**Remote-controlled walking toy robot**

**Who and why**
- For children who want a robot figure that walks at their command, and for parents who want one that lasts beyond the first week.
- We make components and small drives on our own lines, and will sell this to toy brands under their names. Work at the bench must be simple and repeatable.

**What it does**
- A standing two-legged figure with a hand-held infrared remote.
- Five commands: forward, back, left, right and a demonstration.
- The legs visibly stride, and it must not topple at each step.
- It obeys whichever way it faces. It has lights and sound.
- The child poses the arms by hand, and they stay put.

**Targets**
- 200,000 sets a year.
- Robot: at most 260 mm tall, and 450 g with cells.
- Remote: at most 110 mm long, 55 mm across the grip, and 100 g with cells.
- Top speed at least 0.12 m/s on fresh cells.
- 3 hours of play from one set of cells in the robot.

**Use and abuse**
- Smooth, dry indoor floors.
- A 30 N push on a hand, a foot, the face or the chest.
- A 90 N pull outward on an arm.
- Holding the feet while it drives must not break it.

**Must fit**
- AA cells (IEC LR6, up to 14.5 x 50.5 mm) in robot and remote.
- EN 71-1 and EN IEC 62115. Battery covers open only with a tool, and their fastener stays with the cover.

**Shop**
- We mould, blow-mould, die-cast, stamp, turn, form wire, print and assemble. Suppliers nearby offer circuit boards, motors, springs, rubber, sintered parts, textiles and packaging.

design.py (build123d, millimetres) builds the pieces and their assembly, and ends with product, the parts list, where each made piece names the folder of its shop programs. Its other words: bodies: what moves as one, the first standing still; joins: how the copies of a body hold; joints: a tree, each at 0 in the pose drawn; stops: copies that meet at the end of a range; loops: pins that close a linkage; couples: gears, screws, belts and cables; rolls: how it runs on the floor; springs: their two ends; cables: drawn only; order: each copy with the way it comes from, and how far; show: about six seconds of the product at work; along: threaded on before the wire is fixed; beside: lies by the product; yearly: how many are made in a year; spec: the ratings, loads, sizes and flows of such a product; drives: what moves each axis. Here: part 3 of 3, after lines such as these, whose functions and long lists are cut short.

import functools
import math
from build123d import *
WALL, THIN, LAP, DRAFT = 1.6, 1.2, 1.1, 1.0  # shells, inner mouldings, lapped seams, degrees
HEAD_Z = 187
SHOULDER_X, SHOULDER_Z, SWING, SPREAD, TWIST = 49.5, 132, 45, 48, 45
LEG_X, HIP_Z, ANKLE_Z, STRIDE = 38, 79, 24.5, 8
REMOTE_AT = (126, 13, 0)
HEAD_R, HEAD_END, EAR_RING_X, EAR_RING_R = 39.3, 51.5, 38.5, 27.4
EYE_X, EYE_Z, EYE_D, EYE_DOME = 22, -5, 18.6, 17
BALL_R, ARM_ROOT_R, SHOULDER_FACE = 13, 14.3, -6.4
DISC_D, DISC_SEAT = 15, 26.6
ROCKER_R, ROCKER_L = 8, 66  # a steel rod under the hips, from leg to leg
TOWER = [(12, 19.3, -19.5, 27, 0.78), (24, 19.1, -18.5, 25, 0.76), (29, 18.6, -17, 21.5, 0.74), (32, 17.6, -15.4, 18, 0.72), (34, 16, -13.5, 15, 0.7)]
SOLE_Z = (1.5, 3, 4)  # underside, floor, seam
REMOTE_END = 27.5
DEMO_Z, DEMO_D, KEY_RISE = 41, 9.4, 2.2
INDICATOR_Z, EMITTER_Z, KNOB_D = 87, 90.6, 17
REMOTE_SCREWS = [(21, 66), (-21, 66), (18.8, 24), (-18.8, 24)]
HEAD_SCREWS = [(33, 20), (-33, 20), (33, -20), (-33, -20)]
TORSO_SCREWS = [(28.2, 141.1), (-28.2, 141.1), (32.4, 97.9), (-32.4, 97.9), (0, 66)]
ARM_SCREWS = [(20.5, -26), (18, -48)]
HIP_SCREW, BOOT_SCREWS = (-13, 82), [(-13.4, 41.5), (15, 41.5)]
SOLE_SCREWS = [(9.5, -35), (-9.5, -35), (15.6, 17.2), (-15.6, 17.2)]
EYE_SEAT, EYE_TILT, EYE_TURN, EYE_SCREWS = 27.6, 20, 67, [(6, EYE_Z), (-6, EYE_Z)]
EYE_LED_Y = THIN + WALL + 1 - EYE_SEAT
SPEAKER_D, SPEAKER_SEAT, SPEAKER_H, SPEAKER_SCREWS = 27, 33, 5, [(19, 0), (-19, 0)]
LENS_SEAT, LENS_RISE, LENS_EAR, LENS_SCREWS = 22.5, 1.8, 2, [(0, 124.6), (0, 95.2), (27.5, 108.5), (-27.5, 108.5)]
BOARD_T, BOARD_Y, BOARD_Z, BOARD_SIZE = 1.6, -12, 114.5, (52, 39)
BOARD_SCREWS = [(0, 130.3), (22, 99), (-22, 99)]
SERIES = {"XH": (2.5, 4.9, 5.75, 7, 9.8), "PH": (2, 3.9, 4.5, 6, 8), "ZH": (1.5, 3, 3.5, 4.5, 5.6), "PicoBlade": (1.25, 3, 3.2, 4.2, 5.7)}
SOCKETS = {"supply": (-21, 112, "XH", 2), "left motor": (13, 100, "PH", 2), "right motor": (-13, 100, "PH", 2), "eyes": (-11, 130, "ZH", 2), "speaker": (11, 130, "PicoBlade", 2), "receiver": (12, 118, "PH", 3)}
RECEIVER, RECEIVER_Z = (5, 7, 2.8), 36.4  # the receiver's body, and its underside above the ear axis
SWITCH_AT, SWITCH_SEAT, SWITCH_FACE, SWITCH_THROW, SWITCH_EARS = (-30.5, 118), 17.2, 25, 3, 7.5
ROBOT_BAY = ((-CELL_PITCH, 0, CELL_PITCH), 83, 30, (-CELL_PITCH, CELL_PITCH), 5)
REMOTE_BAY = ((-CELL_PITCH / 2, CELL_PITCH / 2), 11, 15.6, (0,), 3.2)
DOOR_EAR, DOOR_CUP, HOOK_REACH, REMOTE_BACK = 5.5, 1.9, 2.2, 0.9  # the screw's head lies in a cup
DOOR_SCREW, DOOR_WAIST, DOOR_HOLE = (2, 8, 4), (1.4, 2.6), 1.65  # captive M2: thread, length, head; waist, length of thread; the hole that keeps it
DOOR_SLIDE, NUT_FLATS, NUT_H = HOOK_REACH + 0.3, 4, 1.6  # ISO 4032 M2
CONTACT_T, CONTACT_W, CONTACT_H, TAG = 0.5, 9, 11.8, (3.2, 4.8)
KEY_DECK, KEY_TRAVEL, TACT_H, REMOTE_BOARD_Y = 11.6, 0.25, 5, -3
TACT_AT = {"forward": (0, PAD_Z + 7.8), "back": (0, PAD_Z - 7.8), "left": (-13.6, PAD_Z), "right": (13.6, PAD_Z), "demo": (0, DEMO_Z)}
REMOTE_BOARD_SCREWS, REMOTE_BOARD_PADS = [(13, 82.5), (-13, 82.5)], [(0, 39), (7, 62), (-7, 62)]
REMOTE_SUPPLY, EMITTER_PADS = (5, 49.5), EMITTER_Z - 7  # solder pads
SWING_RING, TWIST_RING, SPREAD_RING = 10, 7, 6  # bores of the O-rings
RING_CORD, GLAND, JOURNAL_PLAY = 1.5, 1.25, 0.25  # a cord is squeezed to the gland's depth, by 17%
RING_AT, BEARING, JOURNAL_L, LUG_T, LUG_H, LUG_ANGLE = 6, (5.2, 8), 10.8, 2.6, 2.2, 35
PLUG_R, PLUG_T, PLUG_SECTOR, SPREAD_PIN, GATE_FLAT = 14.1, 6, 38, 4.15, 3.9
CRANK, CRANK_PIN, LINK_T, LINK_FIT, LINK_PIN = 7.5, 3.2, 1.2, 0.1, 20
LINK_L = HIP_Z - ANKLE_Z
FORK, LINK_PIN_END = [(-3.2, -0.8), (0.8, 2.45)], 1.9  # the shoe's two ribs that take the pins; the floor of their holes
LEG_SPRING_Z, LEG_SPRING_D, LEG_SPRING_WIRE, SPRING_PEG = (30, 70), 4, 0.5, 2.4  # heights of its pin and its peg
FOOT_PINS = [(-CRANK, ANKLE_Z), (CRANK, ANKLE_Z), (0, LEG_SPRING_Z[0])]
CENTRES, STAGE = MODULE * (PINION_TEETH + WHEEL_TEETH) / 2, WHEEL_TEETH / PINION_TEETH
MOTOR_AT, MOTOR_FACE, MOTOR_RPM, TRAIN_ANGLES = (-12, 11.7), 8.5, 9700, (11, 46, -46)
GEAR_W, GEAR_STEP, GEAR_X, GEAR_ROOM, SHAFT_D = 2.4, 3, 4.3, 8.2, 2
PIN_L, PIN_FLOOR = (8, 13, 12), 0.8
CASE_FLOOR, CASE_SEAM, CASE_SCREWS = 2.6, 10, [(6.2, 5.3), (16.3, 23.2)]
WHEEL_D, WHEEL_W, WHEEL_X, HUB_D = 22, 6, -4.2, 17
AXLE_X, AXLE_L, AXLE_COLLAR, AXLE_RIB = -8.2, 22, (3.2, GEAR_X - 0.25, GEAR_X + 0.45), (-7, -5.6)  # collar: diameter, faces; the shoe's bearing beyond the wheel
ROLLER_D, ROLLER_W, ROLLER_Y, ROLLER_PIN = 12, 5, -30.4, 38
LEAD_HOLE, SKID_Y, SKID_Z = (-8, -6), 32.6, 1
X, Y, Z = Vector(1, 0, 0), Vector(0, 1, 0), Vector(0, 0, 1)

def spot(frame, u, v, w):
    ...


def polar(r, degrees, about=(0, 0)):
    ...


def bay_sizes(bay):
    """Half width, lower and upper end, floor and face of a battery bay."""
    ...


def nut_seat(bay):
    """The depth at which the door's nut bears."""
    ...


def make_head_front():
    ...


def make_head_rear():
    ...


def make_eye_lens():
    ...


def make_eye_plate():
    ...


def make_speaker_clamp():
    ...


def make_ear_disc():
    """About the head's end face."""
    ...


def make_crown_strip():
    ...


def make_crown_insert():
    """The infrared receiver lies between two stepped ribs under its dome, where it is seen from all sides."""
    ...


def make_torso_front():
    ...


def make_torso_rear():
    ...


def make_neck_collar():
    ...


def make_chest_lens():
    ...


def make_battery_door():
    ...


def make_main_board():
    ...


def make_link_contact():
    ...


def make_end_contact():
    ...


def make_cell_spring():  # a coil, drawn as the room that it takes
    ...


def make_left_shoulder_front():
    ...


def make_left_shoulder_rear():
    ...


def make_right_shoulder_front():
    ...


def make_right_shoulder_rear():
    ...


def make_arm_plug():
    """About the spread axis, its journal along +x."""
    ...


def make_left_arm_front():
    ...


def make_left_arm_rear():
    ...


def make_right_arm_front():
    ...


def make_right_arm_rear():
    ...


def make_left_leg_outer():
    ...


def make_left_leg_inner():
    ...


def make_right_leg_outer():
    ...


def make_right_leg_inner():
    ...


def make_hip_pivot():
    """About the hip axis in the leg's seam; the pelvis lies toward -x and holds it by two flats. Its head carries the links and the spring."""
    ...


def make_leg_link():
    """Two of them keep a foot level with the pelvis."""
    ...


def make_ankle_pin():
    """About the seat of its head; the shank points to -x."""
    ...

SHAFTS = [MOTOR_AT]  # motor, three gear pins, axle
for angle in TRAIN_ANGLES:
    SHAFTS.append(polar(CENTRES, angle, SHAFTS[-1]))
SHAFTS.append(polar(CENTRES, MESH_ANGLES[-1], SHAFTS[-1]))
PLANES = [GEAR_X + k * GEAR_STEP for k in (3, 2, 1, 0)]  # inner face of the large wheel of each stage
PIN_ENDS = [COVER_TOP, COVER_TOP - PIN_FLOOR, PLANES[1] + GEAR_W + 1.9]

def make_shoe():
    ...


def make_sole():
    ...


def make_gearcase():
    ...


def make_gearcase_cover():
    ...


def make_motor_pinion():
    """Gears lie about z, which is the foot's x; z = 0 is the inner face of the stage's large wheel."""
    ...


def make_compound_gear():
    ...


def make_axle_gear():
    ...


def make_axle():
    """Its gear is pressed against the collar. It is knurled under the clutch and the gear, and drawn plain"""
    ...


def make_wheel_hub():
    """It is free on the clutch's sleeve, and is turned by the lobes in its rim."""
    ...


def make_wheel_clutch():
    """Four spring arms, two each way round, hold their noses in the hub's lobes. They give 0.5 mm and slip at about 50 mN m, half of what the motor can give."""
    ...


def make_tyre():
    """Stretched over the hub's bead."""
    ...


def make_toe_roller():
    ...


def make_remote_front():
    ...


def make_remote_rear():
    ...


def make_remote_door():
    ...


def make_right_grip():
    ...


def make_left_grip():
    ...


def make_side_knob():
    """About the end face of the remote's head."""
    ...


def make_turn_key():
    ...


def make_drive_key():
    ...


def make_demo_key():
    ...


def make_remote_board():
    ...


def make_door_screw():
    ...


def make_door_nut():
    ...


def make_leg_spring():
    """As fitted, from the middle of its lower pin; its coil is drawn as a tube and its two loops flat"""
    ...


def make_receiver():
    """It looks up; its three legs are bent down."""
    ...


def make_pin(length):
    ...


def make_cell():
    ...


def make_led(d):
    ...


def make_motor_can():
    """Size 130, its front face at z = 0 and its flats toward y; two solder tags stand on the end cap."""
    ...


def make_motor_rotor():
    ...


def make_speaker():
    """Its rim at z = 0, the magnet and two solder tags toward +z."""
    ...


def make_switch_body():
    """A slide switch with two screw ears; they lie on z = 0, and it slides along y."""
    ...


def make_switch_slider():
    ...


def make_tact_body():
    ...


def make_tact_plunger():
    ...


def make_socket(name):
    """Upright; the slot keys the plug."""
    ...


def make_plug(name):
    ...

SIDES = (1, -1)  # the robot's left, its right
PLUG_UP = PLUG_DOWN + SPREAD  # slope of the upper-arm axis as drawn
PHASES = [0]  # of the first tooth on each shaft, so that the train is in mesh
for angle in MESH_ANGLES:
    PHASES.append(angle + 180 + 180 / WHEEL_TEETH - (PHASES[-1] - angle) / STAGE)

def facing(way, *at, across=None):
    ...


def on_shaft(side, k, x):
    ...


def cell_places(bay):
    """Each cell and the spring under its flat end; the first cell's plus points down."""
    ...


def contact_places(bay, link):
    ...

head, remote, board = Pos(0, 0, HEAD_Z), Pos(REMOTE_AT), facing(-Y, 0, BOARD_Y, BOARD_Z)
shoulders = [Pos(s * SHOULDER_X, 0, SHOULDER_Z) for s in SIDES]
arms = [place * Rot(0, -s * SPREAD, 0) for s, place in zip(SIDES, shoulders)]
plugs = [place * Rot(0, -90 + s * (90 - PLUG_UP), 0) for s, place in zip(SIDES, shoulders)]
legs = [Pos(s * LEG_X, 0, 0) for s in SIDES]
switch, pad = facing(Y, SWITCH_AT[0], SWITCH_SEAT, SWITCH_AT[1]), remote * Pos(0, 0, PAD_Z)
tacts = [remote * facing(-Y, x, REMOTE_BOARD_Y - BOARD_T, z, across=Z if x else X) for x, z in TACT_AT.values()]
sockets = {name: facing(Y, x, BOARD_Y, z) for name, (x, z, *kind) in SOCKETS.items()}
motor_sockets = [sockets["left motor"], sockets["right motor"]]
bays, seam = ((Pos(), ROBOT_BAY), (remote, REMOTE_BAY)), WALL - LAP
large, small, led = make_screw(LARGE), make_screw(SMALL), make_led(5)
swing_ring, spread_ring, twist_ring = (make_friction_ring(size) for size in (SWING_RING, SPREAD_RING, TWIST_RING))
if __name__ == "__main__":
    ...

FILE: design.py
    door_screw, door_nut, leg_spring, link_pin, clutch = make_door_screw(), make_door_nut(), make_leg_spring(), make_pin(LINK_PIN), make_wheel_clutch()
    eye, ear, plug, pivot, link, ankle_pin = make_eye_lens(), make_ear_disc(), make_arm_plug(), make_hip_pivot(), make_leg_link(), make_ankle_pin()
    shoe, sole, case, cover, can, rotor = make_shoe(), make_sole(), make_gearcase(), make_gearcase_cover(), make_motor_can(), make_motor_rotor()
    pinion, gear, axle_gear, axle, hub, tyre, roller = make_motor_pinion(), make_compound_gear(), make_axle_gear(), make_axle(), make_wheel_hub(), make_tyre(), make_toe_roller()
    cell, spring, link_contact, end_contact = make_cell(), make_cell_spring(), make_link_contact(), make_end_contact()
    knob, turn_key, drive_key, tact, plunger, socket, lead_plug = make_side_knob(), make_turn_key(), make_drive_key(), make_tact_body(), make_tact_plunger(), make_socket("left motor"), make_plug("left motor")
    assembly = Compound(children=[
        Pos() * make_torso_front(),  # Torso front-1
        Pos() * make_torso_rear(),  # Torso rear-1
        Pos() * make_chest_lens(),  # Chest lens-1
        Pos() * make_neck_collar(),  # Neck collar-1
        Pos() * make_battery_door(),  # Battery door-1
        *[facing(Y, x, seam, z) * large for x, z in TORSO_SCREWS],  # Torso screw
        *[facing(Y, x, LENS_EAR - LENS_SEAT, z) * small for x, z in LENS_SCREWS],  # Lens screw
        board * make_main_board(),  # Main board-1
        *[facing(Y, x, BOARD_Y, z) * large for x, z in BOARD_SCREWS],  # Board screw
        *[place * socket for place in motor_sockets],  # Socket
        *[place * lead_plug for place in motor_sockets],  # Plug
        sockets["supply"] * make_socket("supply"),  # Supply socket-1
        sockets["supply"] * make_plug("supply"),  # Supply plug-1
        sockets["eyes"] * make_socket("eyes"),  # Eye socket-1
        sockets["eyes"] * make_plug("eyes"),  # Eye plug-1
        sockets["speaker"] * make_socket("speaker"),  # Speaker socket-1
        sockets["speaker"] * make_plug("speaker"),  # Speaker plug-1
        sockets["receiver"] * make_socket("receiver"),  # Receiver socket-1
        sockets["receiver"] * make_plug("receiver"),  # Receiver plug-1
        switch * make_switch_body(),  # Power switch-1
        switch * Pos(0, -SWITCH_THROW / 2, 0) * make_switch_slider(),  # Switch slider-1
        *[facing(-Y, SWITCH_AT[0], SWITCH_SEAT - 0.5, SWITCH_AT[1] + s * SWITCH_EARS) * small for s in SIDES],  # Switch screw
        *[at * place * cell for at, bay in bays for place in cell_places(bay)[0]],  # Cell
        *[at * place * spring for at, bay in bays for place in cell_places(bay)[1]],  # Cell spring
        *[at * place * link_contact for at, bay in bays for place in contact_places(bay, True)],  # Link contact
        *[at * place * end_contact for at, bay in bays for place in contact_places(bay, False)],  # End contact
        *[at * facing(Y, 0, bay[2] + WALL - DOOR_CUP, bay[1] - DOOR_EAR) * door_screw for at, bay in bays],  # Door screw
        *[at * facing(-Y, 0, nut_seat(bay), bay[1] - DOOR_EAR) * door_nut for at, bay in bays],  # Door nut
        head * make_head_front(),  # Head front-1
        head * make_head_rear(),  # Head rear-1
        head * make_crown_strip(),  # Crown strip-1
        head * make_crown_insert(),  # Crown insert-1
        head * Pos(0, 0, RECEIVER_Z) * make_receiver(),  # Receiver-1
        *[head * Pos(s * EYE_X, 0, EYE_Z) * Rot(0, 90 - s * EYE_TURN, 0) * eye for s in SIDES],  # Eye lens
        *[head * Rot(0, 0, 90 - s * 90) * Pos(HEAD_END, 0, 0) * ear for s in SIDES],  # Ear disc
        head * Pos(0, THIN - EYE_SEAT, EYE_Z) * make_eye_plate(),  # Eye plate-1
        *[head * facing(-Y, s * EYE_X, EYE_LED_Y, EYE_Z, across=Z) * led for s in SIDES],  # Eye LED
        *[head * facing(Y, x, THIN + WALL - EYE_SEAT, z) * small for x, z in EYE_SCREWS],  # Eye screw
        head * facing(-Y, 0, SPEAKER_SEAT, 0) * make_speaker(),  # Speaker-1
        head * Pos(0, SPEAKER_SEAT - SPEAKER_H, 0) * make_speaker_clamp(),  # Speaker clamp-1
        *[head * facing(-Y, x, SPEAKER_SEAT - SPEAKER_H - WALL, z) * small for x, z in SPEAKER_SCREWS],  # Speaker screw
        *[head * facing(Y, x, seam, z) * large for x, z in HEAD_SCREWS],  # Head screw
        shoulders[0] * make_left_shoulder_front(),  # Left shoulder front-1
        shoulders[0] * make_left_shoulder_rear(),  # Left shoulder rear-1
        shoulders[1] * make_right_shoulder_front(),  # Right shoulder front-1
        shoulders[1] * make_right_shoulder_rear(),  # Right shoulder rear-1
        *[place * facing(Y, 0, PLUG_T / 2 + GLAND + WALL, 0) * large for place in shoulders],  # Shoulder screw

        *[place * facing(X, s * (SHOULDER_FACE - RING_AT), 0, 0) * swing_ring for s, place in zip(SIDES, shoulders)],  # Swing ring
        *[place * plug for place in plugs],  # Arm plug
        *[place * facing(Y, 0, (PLUG_T + GLAND) / 2, 0) * spread_ring for place in plugs],  # Spread ring
        *[place * facing(X, PLUG_R + RING_AT, 0, 0) * twist_ring for place in plugs],  # Twist ring
        arms[0] * make_left_arm_front(),  # Left arm front-1
        arms[0] * make_left_arm_rear(),  # Left arm rear-1
        arms[1] * make_right_arm_front(),  # Right arm front-1
        arms[1] * make_right_arm_rear(),  # Right arm rear-1
        *[place * facing(Y, s * x, seam, z) * large for s, place in zip(SIDES, arms) for x, z in ARM_SCREWS],  # Arm screw
        *[place * Pos(0, 0, HIP_Z) * Rot(0, 0, 90 - s * 90) * pivot for s, place in zip(SIDES, legs)],  # Hip pivot
        facing(X, -ROCKER_L / 2, 0, HIP_Z - ROCKER_R) * make_pin(ROCKER_L),  # Rocker-1
        legs[0] * make_left_leg_outer(),  # Left leg outer-1
        legs[0] * make_left_leg_inner(),  # Left leg inner-1
        legs[1] * make_right_leg_outer(),  # Right leg outer-1
        legs[1] * make_right_leg_inner(),  # Right leg inner-1
        *[place * facing(X * s, s * (LAP + WALL), *HIP_SCREW) * large for s, place in zip(SIDES, legs)],  # Hip screw
        *[place * facing(X * -s, -s * seam, *at) * large for s, place in zip(SIDES, legs) for at in BOOT_SCREWS],  # Boot screw
        *[place * facing(X, -LINK_T / 2, *at) * link for place in legs for at in FOOT_PINS[:2]],  # Leg link
        *[place * Pos(0, *FOOT_PINS[2]) * leg_spring for place in legs],  # Leg spring
        *[place * facing(X, LINK_PIN_END - LINK_PIN, *at) * link_pin for place in legs for at in FOOT_PINS],  # Link pin
        *[place * Rot(0, 0, turn) * Pos(DISC_SEAT, 0, ANKLE_Z) * ankle_pin for place in legs for turn in (0, 180)],  # Ankle pin
        *[place * shoe for place in legs],  # Shoe
        *[place * sole for place in legs],  # Sole
        *[place * facing(-Z, *at, SOLE_Z[2] + 0.8) * small for place in legs for at in SOLE_SCREWS],  # Sole screw
        *[place * case for place in legs],  # Gearcase
        *[place * cover for place in legs],  # Gearcase cover
        *[place * facing(X, CASE_SEAM + 1.3, *at) * small for place in legs for at in CASE_SCREWS],  # Case screw
        *[on_shaft(s, 0, MOTOR_FACE) * can for s in SIDES],  # Motor
        *[on_shaft(s, 0, MOTOR_FACE) * rotor for s in SIDES],  # Motor rotor
        *[on_shaft(s, 0, PLANES[0]) * Rot(0, 0, PHASES[0]) * pinion for s in SIDES],  # Motor pinion
        *[on_shaft(s, k, PLANES[k - 1]) * Rot(0, 0, PHASES[k]) * gear for s in SIDES for k in (1, 2, 3)],  # Compound gear
        *[on_shaft(s, 1, PIN_ENDS[0] - PIN_L[0]) * make_pin(PIN_L[0]) for s in SIDES],  # First gear pin
        *[on_shaft(s, 2, PIN_ENDS[1] - PIN_L[1]) * make_pin(PIN_L[1]) for s in SIDES],  # Second gear pin
        *[on_shaft(s, 3, PIN_ENDS[2] - PIN_L[2]) * make_pin(PIN_L[2]) for s in SIDES],  # Third gear pin
        *[on_shaft(s, 4, PLANES[3]) * Rot(0, 0, PHASES[4]) * axle_gear for s in SIDES],  # Axle gear
        *[on_shaft(s, 4, AXLE_X) * axle for s in SIDES],  # Axle
        *[on_shaft(s, 4, WHEEL_X) * clutch for s in SIDES],  # Wheel clutch
        *[on_shaft(s, 4, WHEEL_X) * hub for s in SIDES],  # Wheel hub
        *[on_shaft(s, 4, WHEEL_X) * tyre for s in SIDES],  # Tyre
        *[place * facing(X, 0, ROLLER_Y, ROLLER_D / 2) * roller for place in legs],  # Toe roller
        *[place * facing(X, -ROLLER_PIN / 2, ROLLER_Y, ROLLER_D / 2) * make_pin(ROLLER_PIN) for place in legs],  # Roller pin
        remote * make_remote_front(),  # Remote front-1
        remote * make_remote_rear(),  # Remote rear-1
        remote * make_remote_door(),  # Remote door-1
        remote * make_right_grip(),  # Right grip-1
        remote * make_left_grip(),  # Left grip-1
        *[pad * Rot(0, 0, turn) * Pos(REMOTE_END, 0, 0) * knob for turn in (0, 180)],  # Side knob
        *[pad * Rot(0, turn, 0) * drive_key for turn in (0, 180)],  # Drive key
        *[pad * Rot(0, turn, 0) * turn_key for turn in (180, 0)],  # Turn key
        remote * Pos(0, 0, DEMO_Z) * make_demo_key(),  # Demo key-1
        pad * facing(-Y, 0, REMOTE_BOARD_Y, 0) * make_remote_board(),  # Remote board-1
        *[place * tact for place in tacts],  # Tact switch
        *[place * plunger for place in tacts],  # Tact plunger
        remote * facing(-Y, 0, REMOTE_BOARD_Y - BOARD_T - 4, INDICATOR_Z) * make_led(3),  # Indicator-1
        remote * Pos(0, 0, EMITTER_Z) * led,  # Emitter-1
        *[remote * facing(-Y, x, REMOTE_BOARD_Y - BOARD_T, z) * small for x, z in REMOTE_BOARD_SCREWS],  # Remote board screw
        *[remote * facing(Y, x, seam, z) * small for x, z in REMOTE_SCREWS],  # Remote screw
    ])


# ---------------------------------------------------------------- the product
WHITE, BLACK, RED, LENS_RED, NATURAL = "#f6f5f1 plastic", "#141416 plastic", "#d2161e plastic", "#b80f18 plastic", "#efe9d6 plastic"
HANDS = ("left", "right")
WHEEL_RPM, PUSH, PULL = MOTOR_RPM / STAGE**4, 30, 90


def made(material, finish, *names):
    return {name: {"folder": name.lower().replace(" ", "_"), "material": material, "finish": finish} for name in names}


def bought(what, *names, **more):
    return {name: {"bought": what, **more} for name in names}


def steel_pins(length, *names):
    """The knurl bites into the moulding; gears, links and rollers run on the smooth part. It is drawn plain"""
    return bought(f"steel pin {SHAFT_D} x {length}, knurled at one end", *names, material="steel", finish="nickel", grams=round(0.025 * length, 2))


def copies(name, count, k=0):
    """The k-th run of so many copies."""
    return [f"{name}-{k * count + n + 1}" for n in range(count)]


def put(names, way=None, travel=30):
    return {"put": [names] if isinstance(names, str) else names, **({"from": list(way), "travel": travel} if way else {})}


def hinge(name, on, moves, at, axis, **more):
    return {"name": name, "type": "hinge", "on": on, "moves": moves, "at": list(at), "axis": list(axis), **more}


def wire(colour, *through, d=0.9):
    """Points are (place, direction), on the torso unless a body's name stands first."""
    return {"d": d, "finish": f"{colour} plastic", "through": [[p[0] if len(p) > 2 else "torso", list(p[-2]), list(p[-1])] for p in through]}


# The remote is a thing of its own, held in the hand; it is listed on the first body, with the torso
bodies, joins, joints, stops, loops, couples, cables, limb_steps = {"torso": ["Torso front-1"], "rocker": ["Rocker-1"]}, [], [], [], [], [], [], []
# The stride. The hips are free, and the rocker lets one leg go forward only as the other goes back: feet that drive together carry the body along upright,
# and feet that drive in turn swing the legs. Each spring pulls 5.4 N: that rights a leg with 107 mN m a radian against 83 from the body's weight, and seats both
# links on their pins up to 2 m/s2, so that the body has no play. A full stride takes 0.14 N at the foot; the robot would swivel from 0.22 N.
joints.append(hinge("rocker", "torso", "rocker", (0, 0, HIP_Z - ROCKER_R), Z))
springs = []
for k, (hand, s) in enumerate(zip(HANDS, SIDES)):
    one, own, out = (lambda name: f"{name}-{k + 1}"), (lambda name: f"{hand.title()} {name}-1"), X * s
    gears, pins, ankle_pins = copies("Compound gear", 3, k), [one(f"{n} gear pin") for n in ("First", "Second", "Third")], copies("Ankle pin", 2, k)
    links, link_pins, link_names = copies("Leg link", 2, k), copies("Link pin", 3, k), [f"{hand} front link", f"{hand} rear link"]
    shoulder, upper_arm, x = (s * SHOULDER_X, 0, SHOULDER_Z), spot((out, Z, Y), *polar(1, PLUG_UP), 0), s * LEG_X
    bodies |= {
        f"{hand} shoulder": [own("shoulder front"), own("shoulder rear"), one("Shoulder screw"), one("Swing ring")],
        f"{hand} plug": [one("Arm plug"), one("Spread ring"), one("Twist ring")],
        f"{hand} arm": [own("arm front"), own("arm rear"), *copies("Arm screw", 2, k)],
        f"{hand} leg": [own("leg outer"), own("leg inner"), one("Hip screw"), *copies("Boot screw", 2, k), *ankle_pins],
        **{name: [link] for name, link in zip(link_names, links)},
        f"{hand} foot": [one("Shoe"), one("Sole"), *copies("Sole screw", 4, k), one("Gearcase"), one("Gearcase cover"), *copies("Case screw", 2, k), one("Motor"), *pins, one("Roller pin"), *link_pins],
        f"{hand} rotor": [one("Motor rotor"), one("Motor pinion")],
        **{f"{hand} gear {n + 1}": [gear] for n, gear in enumerate(gears)},
        f"{hand} wheel": [one("Axle"), one("Axle gear"), one("Wheel clutch"), one("Wheel hub"), one("Tyre")],  # the clutch slips only under overload
        f"{hand} roller": [one("Toe roller")],
    }
    pressed = [(one("Motor pinion"), one("Motor rotor")), (one("Axle gear"), one("Axle")), (one("Wheel clutch"), one("Axle")), (one("Tyre"), one("Wheel hub")), (one("Roller pin"), one("Shoe")),
               *((pin, one("Shoe")) for pin in link_pins), (pins[0], one("Gearcase")), *((pin, one("Gearcase cover")) for pin in pins)]
    glued = [(one("Eye LED"), "Eye plate-1"), (own("grip"), "Remote front-1"), *zip(ankle_pins, [own("leg outer"), own("leg inner")][::s])]  # hot melt; solvent on ABS
    joins += [[a, b, "press"] for a, b in pressed] + [[a, b, "glue"] for a, b in glued]
    train = [f"{hand} {name}" for name in ("rotor", "gear 1", "gear 2", "gear 3", "wheel")]
    joints += [
        hinge(f"{hand} swing", "torso", f"{hand} shoulder", shoulder, -X, range=[-SWING, SWING], holds_by=[one("Swing ring"), "Torso rear-1"]),
        hinge(f"{hand} spread", f"{hand} shoulder", f"{hand} plug", shoulder, Y * -s, range=[-SPREAD, 0], holds_by=[one("Spread ring"), own("shoulder rear")]),
        hinge(f"{hand} twist", f"{hand} plug", f"{hand} arm", shoulder, upper_arm, range=[-TWIST, TWIST], holds_by=[one("Twist ring"), own("arm rear")]),
        hinge(f"{hand} hip", "torso", f"{hand} leg", (x, 0, HIP_Z), -X, range=[-STRIDE, STRIDE]),
        hinge(f"{hand} ankle", f"{hand} leg", f"{hand} foot", (x, 0, ANKLE_Z), X),
        *(hinge(name, "torso", name, (x, y, HIP_Z), -X) for name, (y, z) in zip(link_names, FOOT_PINS)),
        hinge(f"{hand} roller", f"{hand} foot", f"{hand} roller", (x, ROLLER_Y, ROLLER_D / 2), X),
        *(hinge(name, f"{hand} foot", name, (x, *at), X) for name, at in zip(train, SHAFTS)),
    ]
    loops += [{"between": [name, f"{hand} foot"], "at": [x, *at], "axis": [1, 0, 0]} for name, at in zip(link_names, FOOT_PINS)]
    reach = ROCKER_L / 2 - 1.5  # at a full stride the rocker's end moves 0.08 mm down and inward in the play of its hole
    loops.append({"between": [f"{hand} leg", "rocker"], "type": "slot", "at": [s * reach, 0, HIP_Z - ROCKER_R], "axis": [1, 0, 0], "along": [s * ROCKER_R / reach, 0, 1]})
    springs.append({"copy": one("Leg spring"), "from": [f"{hand} foot", [x, 0, LEG_SPRING_Z[0]]], "to": ["torso", [x, 0, LEG_SPRING_Z[1]]]})
    meshes = [one("Motor pinion"), *gears, one("Axle gear")]
    couples += [{"follows": train[n], "drive": train[n + 1], "ratio": -STAGE, "between": meshes[n : n + 2]} for n in (3, 2, 1, 0)]
    ends = [("swing", a, own("shoulder rear"), "Torso rear-1") for a in (-SWING, SWING)] + [("spread", a, one("Arm plug"), own("shoulder rear")) for a in (-SPREAD, 0)]
    ends += [("twist", a, one("Arm plug"), own("arm rear")) for a in (-TWIST, TWIST)] + [("hip", STRIDE, own("leg inner"), "Torso rear-1"), ("hip", -STRIDE, own("leg inner"), "Torso front-1")]
    stops += [{"joint": f"{hand} {joint}", "at": at, "between": between_} for joint, at, *between_ in ends]
    limb_steps += [
        {"group": f"{hand} motor", "steps": [put([one("Motor"), one("Motor rotor")]), put(one("Motor pinion"), X, 12)]},
        {"group": f"{hand} wheel", "steps": [put(one("Wheel hub")), put(one("Tyre"), X, 10), put(one("Wheel clutch"), -X, 10)]},
        {"group": f"{hand} axle", "steps": [put(one("Axle")), put(one("Axle gear"), X, 12)]},
        {"group": f"{hand} drive", "steps": [put(one("Gearcase cover")), put(pins, -X, 16), *(put(gear, -X, 16) for gear in gears), put(f"@{hand} axle", -X, 18), put(one("Gearcase"), -X, 24),
                                            put(copies("Case screw", 2, k), X, 14), put(f"@{hand} motor", -X, 24), put(f"@{hand} wheel", -X, 14)]},
        {"group": f"{hand} shoe", "steps": [put(one("Shoe")), put([*links, one("Leg spring")], Z, 16), put(link_pins, -X, 26)]},
        # The motor comes with its lead and plug. The plug goes up through the shoe as that is lowered, and through the hip pivot before the leg is closed.
        {"group": f"{hand} foot", "steps": [put(one("Sole")), put(f"@{hand} drive", Z, 12), put(one("Toe roller"), Z, 12), put(f"@{hand} shoe", Z, 36), put(copies("Sole screw", 4, k), -Z, 12), put(one("Roller pin"), X, 44)]},
        {"group": f"{hand} leg", "steps": [put(own("leg inner")), put(one("Hip pivot"), out, 24), put(f"@{hand} foot", out, 30), put(own("leg outer"), out, 30),
                                          put(one("Hip screw"), out, 26), put(copies("Boot screw", 2, k), -out, 36), put(ankle_pins[0], X, 12), put(ankle_pins[1], -X, 12)]},
        {"group": f"{hand} plug", "steps": [put(one("Arm plug")), put(one("Twist ring"), upper_arm, 12), put(one("Spread ring"), Y, 6)]},
        {"group": f"{hand} arm", "steps": [put(own("arm front")), put(f"@{hand} plug", Y, 14), put(own("arm rear"), Y, 16), put(copies("Arm screw", 2, k), Y, 24), put(own("shoulder front"), -Y, 20),
                                          put(own("shoulder rear"), Y, 20), put(one("Shoulder screw"), Y, 22), put(one("Swing ring"), -out, 12)]},
    ]

key_copies = [*copies("Drive key", 2), *copies("Turn key", 2), "Demo key-1"]
for n, (name, (x, z)) in enumerate(TACT_AT.items()):
    bodies[f"{name} key"] = [key_copies[n], f"Tact plunger-{n + 1}"]  # a key only lies on its plunger, and has 0.4 of play outward
    joints.append({"name": f"{name} key", "type": "slide", "on": "torso", "moves": f"{name} key", "at": list(Vector(REMOTE_AT) + (x, -KEY_DECK, z)), "axis": [0, 1, 0], "range": [0, KEY_TRAVEL]})
    stops += [{"joint": f"{name} key", "at": at, "between": [f"Tact plunger-{n + 1}", f"Tact switch-{n + 1}"]} for at in (0, KEY_TRAVEL)]
    joins.append([f"Tact switch-{n + 1}", "Remote board-1", "solder"])
bodies["slider"] = ["Switch slider-1"]
joints.append({"name": "power", "type": "slide", "on": "torso", "moves": "slider", "at": [SWITCH_AT[0], SWITCH_FACE, SWITCH_AT[1]], "axis": [0, 0, -1], "range": [0, SWITCH_THROW], "holds_by": ["Switch slider-1", "Power switch-1"]})
stops += [{"joint": "power", "at": at, "between": ["Switch slider-1", "Power switch-1"]} for at in (0, SWITCH_THROW)]
spring_plates = ["Link contact-2", "Link contact-1", "End contact-2", "Link contact-3", "End contact-4"]
joins += [[spring, plate, "solder"] for spring, plate in zip(copies("Cell spring", 5), spring_plates)]  # on the bench, before the plate meets any plastic
contact_steps = [{"group": f"sprung contact {n}", "steps": [put(plate), put(f"Cell spring-{n}", Z if n in (2, 5) else -Z, 8)]} for n, plate in enumerate(spring_plates, 1)]
joins += [["Door nut-1", "Torso rear-1", "press"], ["Door nut-2", "Remote rear-1", "press"]]
joins += [[plate, "Torso rear-1", "press"] for plate in (*copies("Link contact", 2), *copies("End contact", 2))]
joins += [[plate, "Remote rear-1", "press"] for plate in ("Link contact-3", *copies("End contact", 2, 1))]
socket_copies, plug_copies = ([*copies(half.title(), 2), *(f"{lead} {half}-1" for lead in ("Supply", "Eye", "Speaker", "Receiver"))] for half in ("socket", "plug"))
joins += [[socket, "Main board-1", "solder"] for socket in socket_copies]
joins += [[plug, socket, "press"] for plug, socket in zip(plug_copies, socket_copies)]  # a friction lock that fingers undo
joins += [["Crown insert-1", "Crown strip-1", "glue"], ["Receiver-1", "Crown insert-1", "glue"], ["Indicator-1", "Remote board-1", "solder"], ["Emitter-1", "Remote rear-1", "glue"]]

# Supply. Robot: 3 AA cells, 4.5 V, 0.5 A running, through the power switch (its only stop; up is on), a transistor against reversed cells and a 1.1 A resettable fuse against shorts.
#   Motors: a twin bridge chip with dead time and thermal cut-out (0.5 A each, 2 A peak), on the two motor plugs, down through the hip pivots. The controller ramps them over 0.1 s.
#   Each draws 0.22 A at its rated torque, 0.44 A while its clutch slips and 0.65 A locked, and has a resettable fuse of its own that holds 0.25 A and trips by 0.5 A.
#   Eye LEDs: 16 mA, on the eye plug. Speaker: a voice chip and a transistor, on the speaker plug. The 38 kHz receiver in the crown: 1 mA, on the three-way plug.
#   The chest LEDs stand on the main board. There are no brakes, encoders or fans.
# Remote: 2 AA cells, 3 V, 0.1 A in pulses, through a resettable fuse and a like transistor to the encoder chip, the indicator and the emitter.
# Each lead has slack, and a dab of hot melt beside its solder joint for relief; neither is drawn
def plug_pin(name, pole):
    x, z, series, ways = SOCKETS[name]
    return Vector(x + pole * SERIES[series][0] * (ways - 1) / 2, BOARD_Y + SERIES[series][-1], z)


def tag(bay, cell, end):
    half, low, high, floor, face = bay_sizes(bay)
    return Vector(bay[0][cell], floor - TAG[1], high - CONTACT_T / 2 if end else low + CONTACT_T / 2)


switch_pin, held = Vector(SWITCH_AT[0], SWITCH_SEAT - 8.5, SWITCH_AT[1]), Vector(REMOTE_AT)
cables += [
    wire("red", (tag(ROBOT_BAY, 0, 0), -Y), ((-16, 6, 92), Z), ((-25, 3.5, 110), (-1, 0, 1.5)), (switch_pin, Y)),
    wire("red", (switch_pin + Z * 3, -Y), ((-26, 2.5, 117), (1, -0.6, -1)), (plug_pin("supply", 1), -Y)),
    wire("black", (tag(ROBOT_BAY, 2, 1), -Y), ((9, 6.5, 134), (-1, 0, -0.7)), ((-14, 4, 116), (-1, -0.4, -0.7)), (plug_pin("supply", -1), -Y)),
]
for pole, colour in ((1, "red"), (-1, "black")):
    for hand, s in zip(HANDS, SIDES):
        x, y, leg, foot = s * LEG_X, 0.55 * pole, f"{hand} leg", f"{hand} foot"
        hole, motor_tag = Vector(x + LEAD_HOLE[0], LEAD_HOLE[1] + y, TOWER[-1][0] - 1), Vector(x + MOTOR_FACE - 22.5, MOTOR_AT[0] + 4 * pole, MOTOR_AT[1] + 9.4)
        cables.append(wire(colour, (plug_pin(f"{hand} motor", pole), Y), ((s * 12 + pole, 2.5 + y, 93), -Z), ((s * 11.5, y + 0.5, 85), -Z), ((s * 17.5, y, HIP_Z), X * s), ((s * (LEG_X - 1), y, HIP_Z), X * s),
                           (leg, (s * (LEG_X + 4), y - 4.2, HIP_Z - 7), -Z), (leg, (x - 3.5 + 7 * (s > 0), y - 4, 62), -Z), (leg, (x - 4.5, y - 3.8, 46), (-0.4, 0, -1)), (foot, hole + Z * 3, -Z), (foot, hole - Z * 2, -Z),
                           (foot, (x - 10.5, MOTOR_AT[0] + 0.2 + y, 25.5), (-0.5, -0.4, -1)), (foot, motor_tag, (-0.7, 0.7 * pole, -0.7))))
    eye = Vector(EYE_X, EYE_LED_Y + 4, HEAD_Z + EYE_Z + 1.25 * pole)
    cables += [
        wire(colour, (plug_pin("eyes", pole), Y), ((-6 + pole, 1, 139), (0.4, 0, 1)), ((-5 + pole, 0, 153), Z), ((-14, -9, 178 + pole), (-0.7, -0.4, 0.7)), ((-eye.X, eye.Y, eye.Z), -Y)),
        wire(colour, ((-eye.X + 0.2, eye.Y, eye.Z), (0.6, 1, 0)), ((0, -12, eye.Z + 1), X), (eye, (0.6, -1, 0))),
        wire("yellow" if pole > 0 else "white", (plug_pin("speaker", pole), Y), ((6 + pole, 1, 139), (-0.4, 0, 1)), ((5 + pole, 1, 153), Z), ((2.5 * pole + 1, 16, 174), (0, 1, 0.6)), ((2.5 * pole, SPEAKER_SEAT - 3.8, HEAD_Z - 10), Y)),
        wire(colour, (held + tag(REMOTE_BAY, pole < 0, 0), (0, -0.4, 1)), (held + (-5.5 * pole, -7, 26), Z), (held + (-6 * pole, -8.2, 43), Z), (held + (-pole * REMOTE_SUPPLY[0], REMOTE_BOARD_Y - BOARD_T, REMOTE_SUPPLY[1]), (0, 1, 0.5))),
        wire("silver", (held + (1.25 * pole, 0, EMITTER_Z - 4), -Z), (held + (1.25 * pole, REMOTE_BOARD_Y, EMITTER_PADS), -Y), d=0.5),  # the emitter's own legs
    ]
for way, colour in ((-1, "yellow"), (0, "black"), (1, "red")):
    cables.append(wire(colour, (plug_pin("receiver", way), Y), ((5 + way, 4, 128), (-0.5, 0, 1)), ((way, 3, 143), Z), ((way, 3, 155), Z), ((2 * way, 3, HEAD_Z + RECEIVER_Z - 4), Z)))

head_steps = [
    {"group": "crown", "steps": [put("Crown strip-1"), put("Crown insert-1", -Z, 16), put("Receiver-1", -Z, 16)]},
    {"group": "eye lamps", "steps": [put("Eye plate-1"), put(copies("Eye LED", 2), Y, 10)]},
    {"group": "back of head", "steps": [put("Head rear-1"), put("Speaker-1", -Y, 36), put("Speaker clamp-1", -Y, 32), put(copies("Speaker screw", 2), -Y, 36)]},
    {"group": "head", "steps": [put("Head front-1"), put(copies("Eye lens", 2), Y, 42), put("@eye lamps", Y, 36), put(copies("Eye screw", 2), Y, 34), put(copies("Ear disc", 2), Y, 24), put("@crown", Y, 36),
                               put("@back of head", Y, 36), put(copies("Head screw", 4), Y, 40)]},
]
door_path = [[0, 0, -DOOR_SLIDE], [0, 8, 0]]
torso_steps = [
    {"group": "board", "steps": [put("Main board-1"), put(socket_copies, Y, 8)]},
    {"group": "back", "steps": [put("Torso rear-1"), put("Door nut-1", -Y, 28), put(["Power switch-1", "Switch slider-1"], -Y, 30), put(copies("Switch screw", 2), -Y, 26),
                               put("End contact-1", Y, 22), *(put(f"@sprung contact {n}", Y, 22) for n in (1, 2, 3))]},
    {"group": "legs", "steps": [put("@left leg"), put("Rocker-1", -X, 8), put("@right leg", -X, 8)]},
    put("Torso front-1"), put("Chest lens-1", Y, 40), put(copies("Lens screw", 4), Y, 30), put("Neck collar-1", Y, 34), put("@board", Y, 16), put(copies("Board screw", 3), Y, 22),
    put("@head", Y, 44), put("@legs", Y, 40), *(put(f"@{hand} arm", Y, 40) for hand in HANDS),
    put(plug_copies, Y, 14),  # each on its lead; the back is held beside the robot for its own
    put("@back", Y, 36), put(copies("Torso screw", 5), Y, 40), put(copies("Cell", 3), Y, 18), {"put": ["Battery door-1"], "path": door_path}, put("Door screw-1", Y, 10),
]
remote_steps = [
    {"group": "remote board", "steps": [put("Remote board-1"), *(put([f"Tact switch-{n}", f"Tact plunger-{n}"], -Y, 8) for n in range(1, 6)), put("Indicator-1", -Y, 8)]},
    {"group": "remote back", "steps": [put("Remote rear-1"), put("Door nut-2", -Y, 14), put("End contact-3", Y, 22), *(put(f"@sprung contact {n}", Y, 22) for n in (4, 5)), put("Emitter-1", -Y, 8),
                                      put("@remote board", -Y, 8), put(copies("Remote board screw", 2), -Y, 16), put(copies("Side knob", 2), -Y, 12)]},
    {"group": "remote", "steps": [put("Remote front-1"), put(["Right grip-1", "Left grip-1"], -Y, 18), put(key_copies, Y, 22), put("@remote back", Y, 20), put(copies("Remote screw", 4), Y, 24),
                                 put(["Cell-4", "Cell-5"], Y, 18), {"put": ["Remote door-1"], "path": door_path}, put("Door screw-2", Y, 10)]},
    put("@remote", X, 70),
]

product = {
    "name": "Infrared remote-controlled toy robot",
    "yearly": 200000,
    "pieces": {
        **made("ABS", WHITE, "Torso front", "Torso rear", "Battery door", "Head front", "Head rear", "Eye plate", "Speaker clamp", "Remote front", "Remote rear", "Remote door", "Wheel hub",
               *(f"{hand.title()} {half}" for hand in HANDS for half in ("shoulder front", "shoulder rear", "arm front", "arm rear", "leg outer", "leg inner"))),
        **made("ABS", BLACK, "Neck collar", "Crown strip", "Ankle pin", "Shoe", "Sole", "Right grip", "Left grip", "Side knob"),
        **made("ABS", RED, "Drive key", "Turn key", "Demo key"),
        **made("PC", LENS_RED, "Chest lens", "Eye lens", "Ear disc", "Crown insert"),
        **made("acetal (POM)", "#e9cf8f plastic", "Arm plug"),
        **made("acetal (POM)", NATURAL, "Hip pivot", "Gearcase", "Gearcase cover", "Motor pinion", "Compound gear", "Axle gear", "Wheel clutch"),
        **made("acetal (POM)", BLACK, "Toe roller"),
        **made("TPE", "black rubber", "Tyre"),
        **made("cold-heading steel C10C", "nickel", "Axle"),
        **made("steel DC01", "zinc steel", "Leg link"),
        **made("brass C260", "nickel", "Link contact", "End contact"),
        **made("spring steel", "nickel", "Cell spring"),
        **made("FR4", "green", "Main board", "Remote board"),
        **bought("TAPPING 2.3x8", "Torso screw", "Board screw", "Head screw", "Shoulder screw", "Arm screw", "Hip screw", "Boot screw"),
        **bought("TAPPING 2x6", "Lens screw", "Switch screw", "Eye screw", "Speaker screw", "Sole screw", "Case screw", "Remote board screw", "Remote screw"),
        **bought("captive pan head screw M2 x 8, waisted", "Door screw", material="steel", finish="nickel", grams=0.25,
                 threads=[{"male": True, "d": DOOR_SCREW[0], "pitch": 0.4, "from": [0, 0, DOOR_WAIST[1] - DOOR_SCREW[1]], "to": [0, 0, -DOOR_SCREW[1]]}]),
        **bought("ISO4032 M2", "Door nut"),
        **{f"{joint} ring": {"bought": f"ORING {size}x{RING_CORD}", "material": "rubber NBR"} for joint, size in (("Swing", SWING_RING), ("Spread", SPREAD_RING), ("Twist", TWIST_RING))},
        **bought(f"spring steel rod {SHAFT_D} x {ROCKER_L}", "Rocker", material="spring steel", finish="nickel", grams=1.6),
        **bought("extension spring 0.5 x 4 x 31, 0.3 N/mm, initial tension 2 N", "Leg spring", material="spring steel", finish="zinc steel", grams=0.85),
        **steel_pins(LINK_PIN, "Link pin"),
        **steel_pins(PIN_L[0], "First gear pin"),
        **steel_pins(PIN_L[1], "Second gear pin"),
        **steel_pins(PIN_L[2], "Third gear pin"),
        **steel_pins(ROLLER_PIN, "Roller pin"),
        **bought("CELL AA", "Cell", grams=23),
        **bought("LED 5", "Eye LED", finish="clear"),
        **bought("LED 5", "Emitter", finish="clear"),
        **bought("LED 3", "Indicator", finish="#d9cdb8 plastic"),
        **bought("DC motor size 130, 4.5 V 1 W, 9700 rpm, with knurled shaft and suppression capacitor", "Motor", finish="zinc steel", material="steel", grams=11),
        **bought("DC motor size 130, 4.5 V 1 W, 9700 rpm, with knurled shaft and suppression capacitor", "Motor rotor", finish="copper", material="steel", grams=6),
        **bought("infrared receiver 38 kHz, 2.5 to 5.5 V", "Receiver", finish=BLACK, material="PC", grams=0.3),
        **bought("speaker 27 mm, 16 ohm 0.5 W", "Speaker", finish="zinc steel", material="steel", grams=5),
        **bought("slide switch with screw ears, single pole, 2 A", "Power switch", finish="zinc steel", material="steel", grams=0.8),
        **bought("slide switch with screw ears, single pole, 2 A", "Switch slider", finish=RED, material="PA6", grams=0.2),
        **bought("tact switch 6 x 6 x 5, 1.6 N", "Tact switch", finish="zinc steel", material="PA6", grams=0.2),
        **bought("tact switch 6 x 6 x 5, 1.6 N", "Tact plunger", finish=BLACK, material="PA6", grams=0.05),
        **bought("JST PH socket B2B-PH-K, 2 A", "Socket", finish=NATURAL, material="PA6", grams=0.15),
        **bought("JST PH plug PHR-2, 2 A", "Plug", finish=WHITE, material="PA6", grams=0.15),
        **bought("JST XH socket B2B-XH-A, 3 A", "Supply socket", finish=NATURAL, material="PA6", grams=0.3),
        **bought("JST XH plug XHP-2, 3 A", "Supply plug", finish=WHITE, material="PA6", grams=0.25),
        **bought("JST ZH socket B2B-ZR, 1 A", "Eye socket", finish=NATURAL, material="PA6", grams=0.08),
        **bought("JST ZH plug ZHR-2, 1 A", "Eye plug", finish=WHITE, material="PA6", grams=0.06),
        **bought("Molex PicoBlade socket 53047-0210, 1 A", "Speaker socket", finish=NATURAL, material="PA6", grams=0.06),
        **bought("Molex PicoBlade plug 51021-0200, 1 A", "Speaker plug", finish=WHITE, material="PA6", grams=0.05),
        **bought("JST PH socket B3B-PH-K, 2 A", "Receiver socket", finish=NATURAL, material="PA6", grams=0.2),
        **bought("JST PH plug PHR-3, 2 A", "Receiver plug", finish=WHITE, material="PA6", grams=0.2),
    },
    "bodies": bodies,
    "joins": joins,
    "joints": joints,
    "stops": stops,
    "loops": loops,
    "couples": couples,
    "springs": springs,
    # A 130 motor gives 0.4 mN m running and 2 stalled; the four stages pass on two thirds of it, and the wheel's clutch no more than 50 mN m.
    "drives": [{"joint": f"{hand} wheel", "by": [f"Motor-{k + 1}", f"Motor rotor-{k + 1}"], "rated": 0.02, "peak": 0.05, "speed": round(6 * WHEEL_RPM)} for k, hand in enumerate(HANDS)],
    "rolls": {"along": [0, -1, 0], "wheels": [[f"{hand} {joint}", f"{name}-{k + 1}"] for joint, name in (("wheel", "Tyre"), ("roller", "Toe roller")) for k, hand in enumerate(HANDS)]},
    "cables": cables,
    "order": [*limb_steps, *head_steps, *contact_steps, *torso_steps, *remote_steps],
    "beside": ["Remote front-1", "Remote rear-1"],
    "show": [
        {"move": {"left spread": -40, "right spread": -40, "left swing": SWING, "right swing": -SWING, "left twist": TWIST, "right twist": TWIST}, "seconds": 1},
        {"move": {"left swing": 0, "right swing": 0, "left twist": 0, "right twist": 0}, "seconds": 0.7},
        {"move": {"forward key": KEY_TRAVEL}, "light": True, "seconds": 0.2},
        *({"move": {"roll": round(LINK_L * math.sin(math.radians(STRIDE)) * (2 * n + 1), 1), "left hip": STRIDE * (-1) ** n}, "seconds": 0.4} for n in range(6)),
        {"move": {"roll": round(LINK_L * math.sin(math.radians(STRIDE)) * 12, 1), "left hip": 0}, "seconds": 0.3},
        {"move": {"forward key": 0, "back key": KEY_TRAVEL}, "seconds": 0.2},
        {"move": {"roll": 0}, "seconds": 0.9},
        {"move": {"back key": 0}, "seconds": 0.2},
        {"move": {"left spread": 0, "right spread": 0}, "seconds": 0.6},
    ],
    # Loads: a child's push on a hand, a foot or a lens, and its pull on an arm.
    "spec": {"grams": 470, "size": [None, None, 230], "volts": 4.5, "run_hours": 3, "loads": [
        {"on": "Left arm front-1", "newtons": PUSH, "way": [0, 0, -1]}, {"on": "Left arm front-1", "newtons": PUSH, "way": [0, 1, 0]}, {"on": "Left arm rear-1", "newtons": PULL, "way": [1, 0, 0]},
        {"on": "Shoe-1", "newtons": PUSH, "way": [0, 1, 0]}, {"on": "Chest lens-1", "newtons": PUSH, "way": [0, 1, 0]}, {"on": "Eye lens-1", "newtons": PUSH, "way": [0, 1, 0]}]},
}
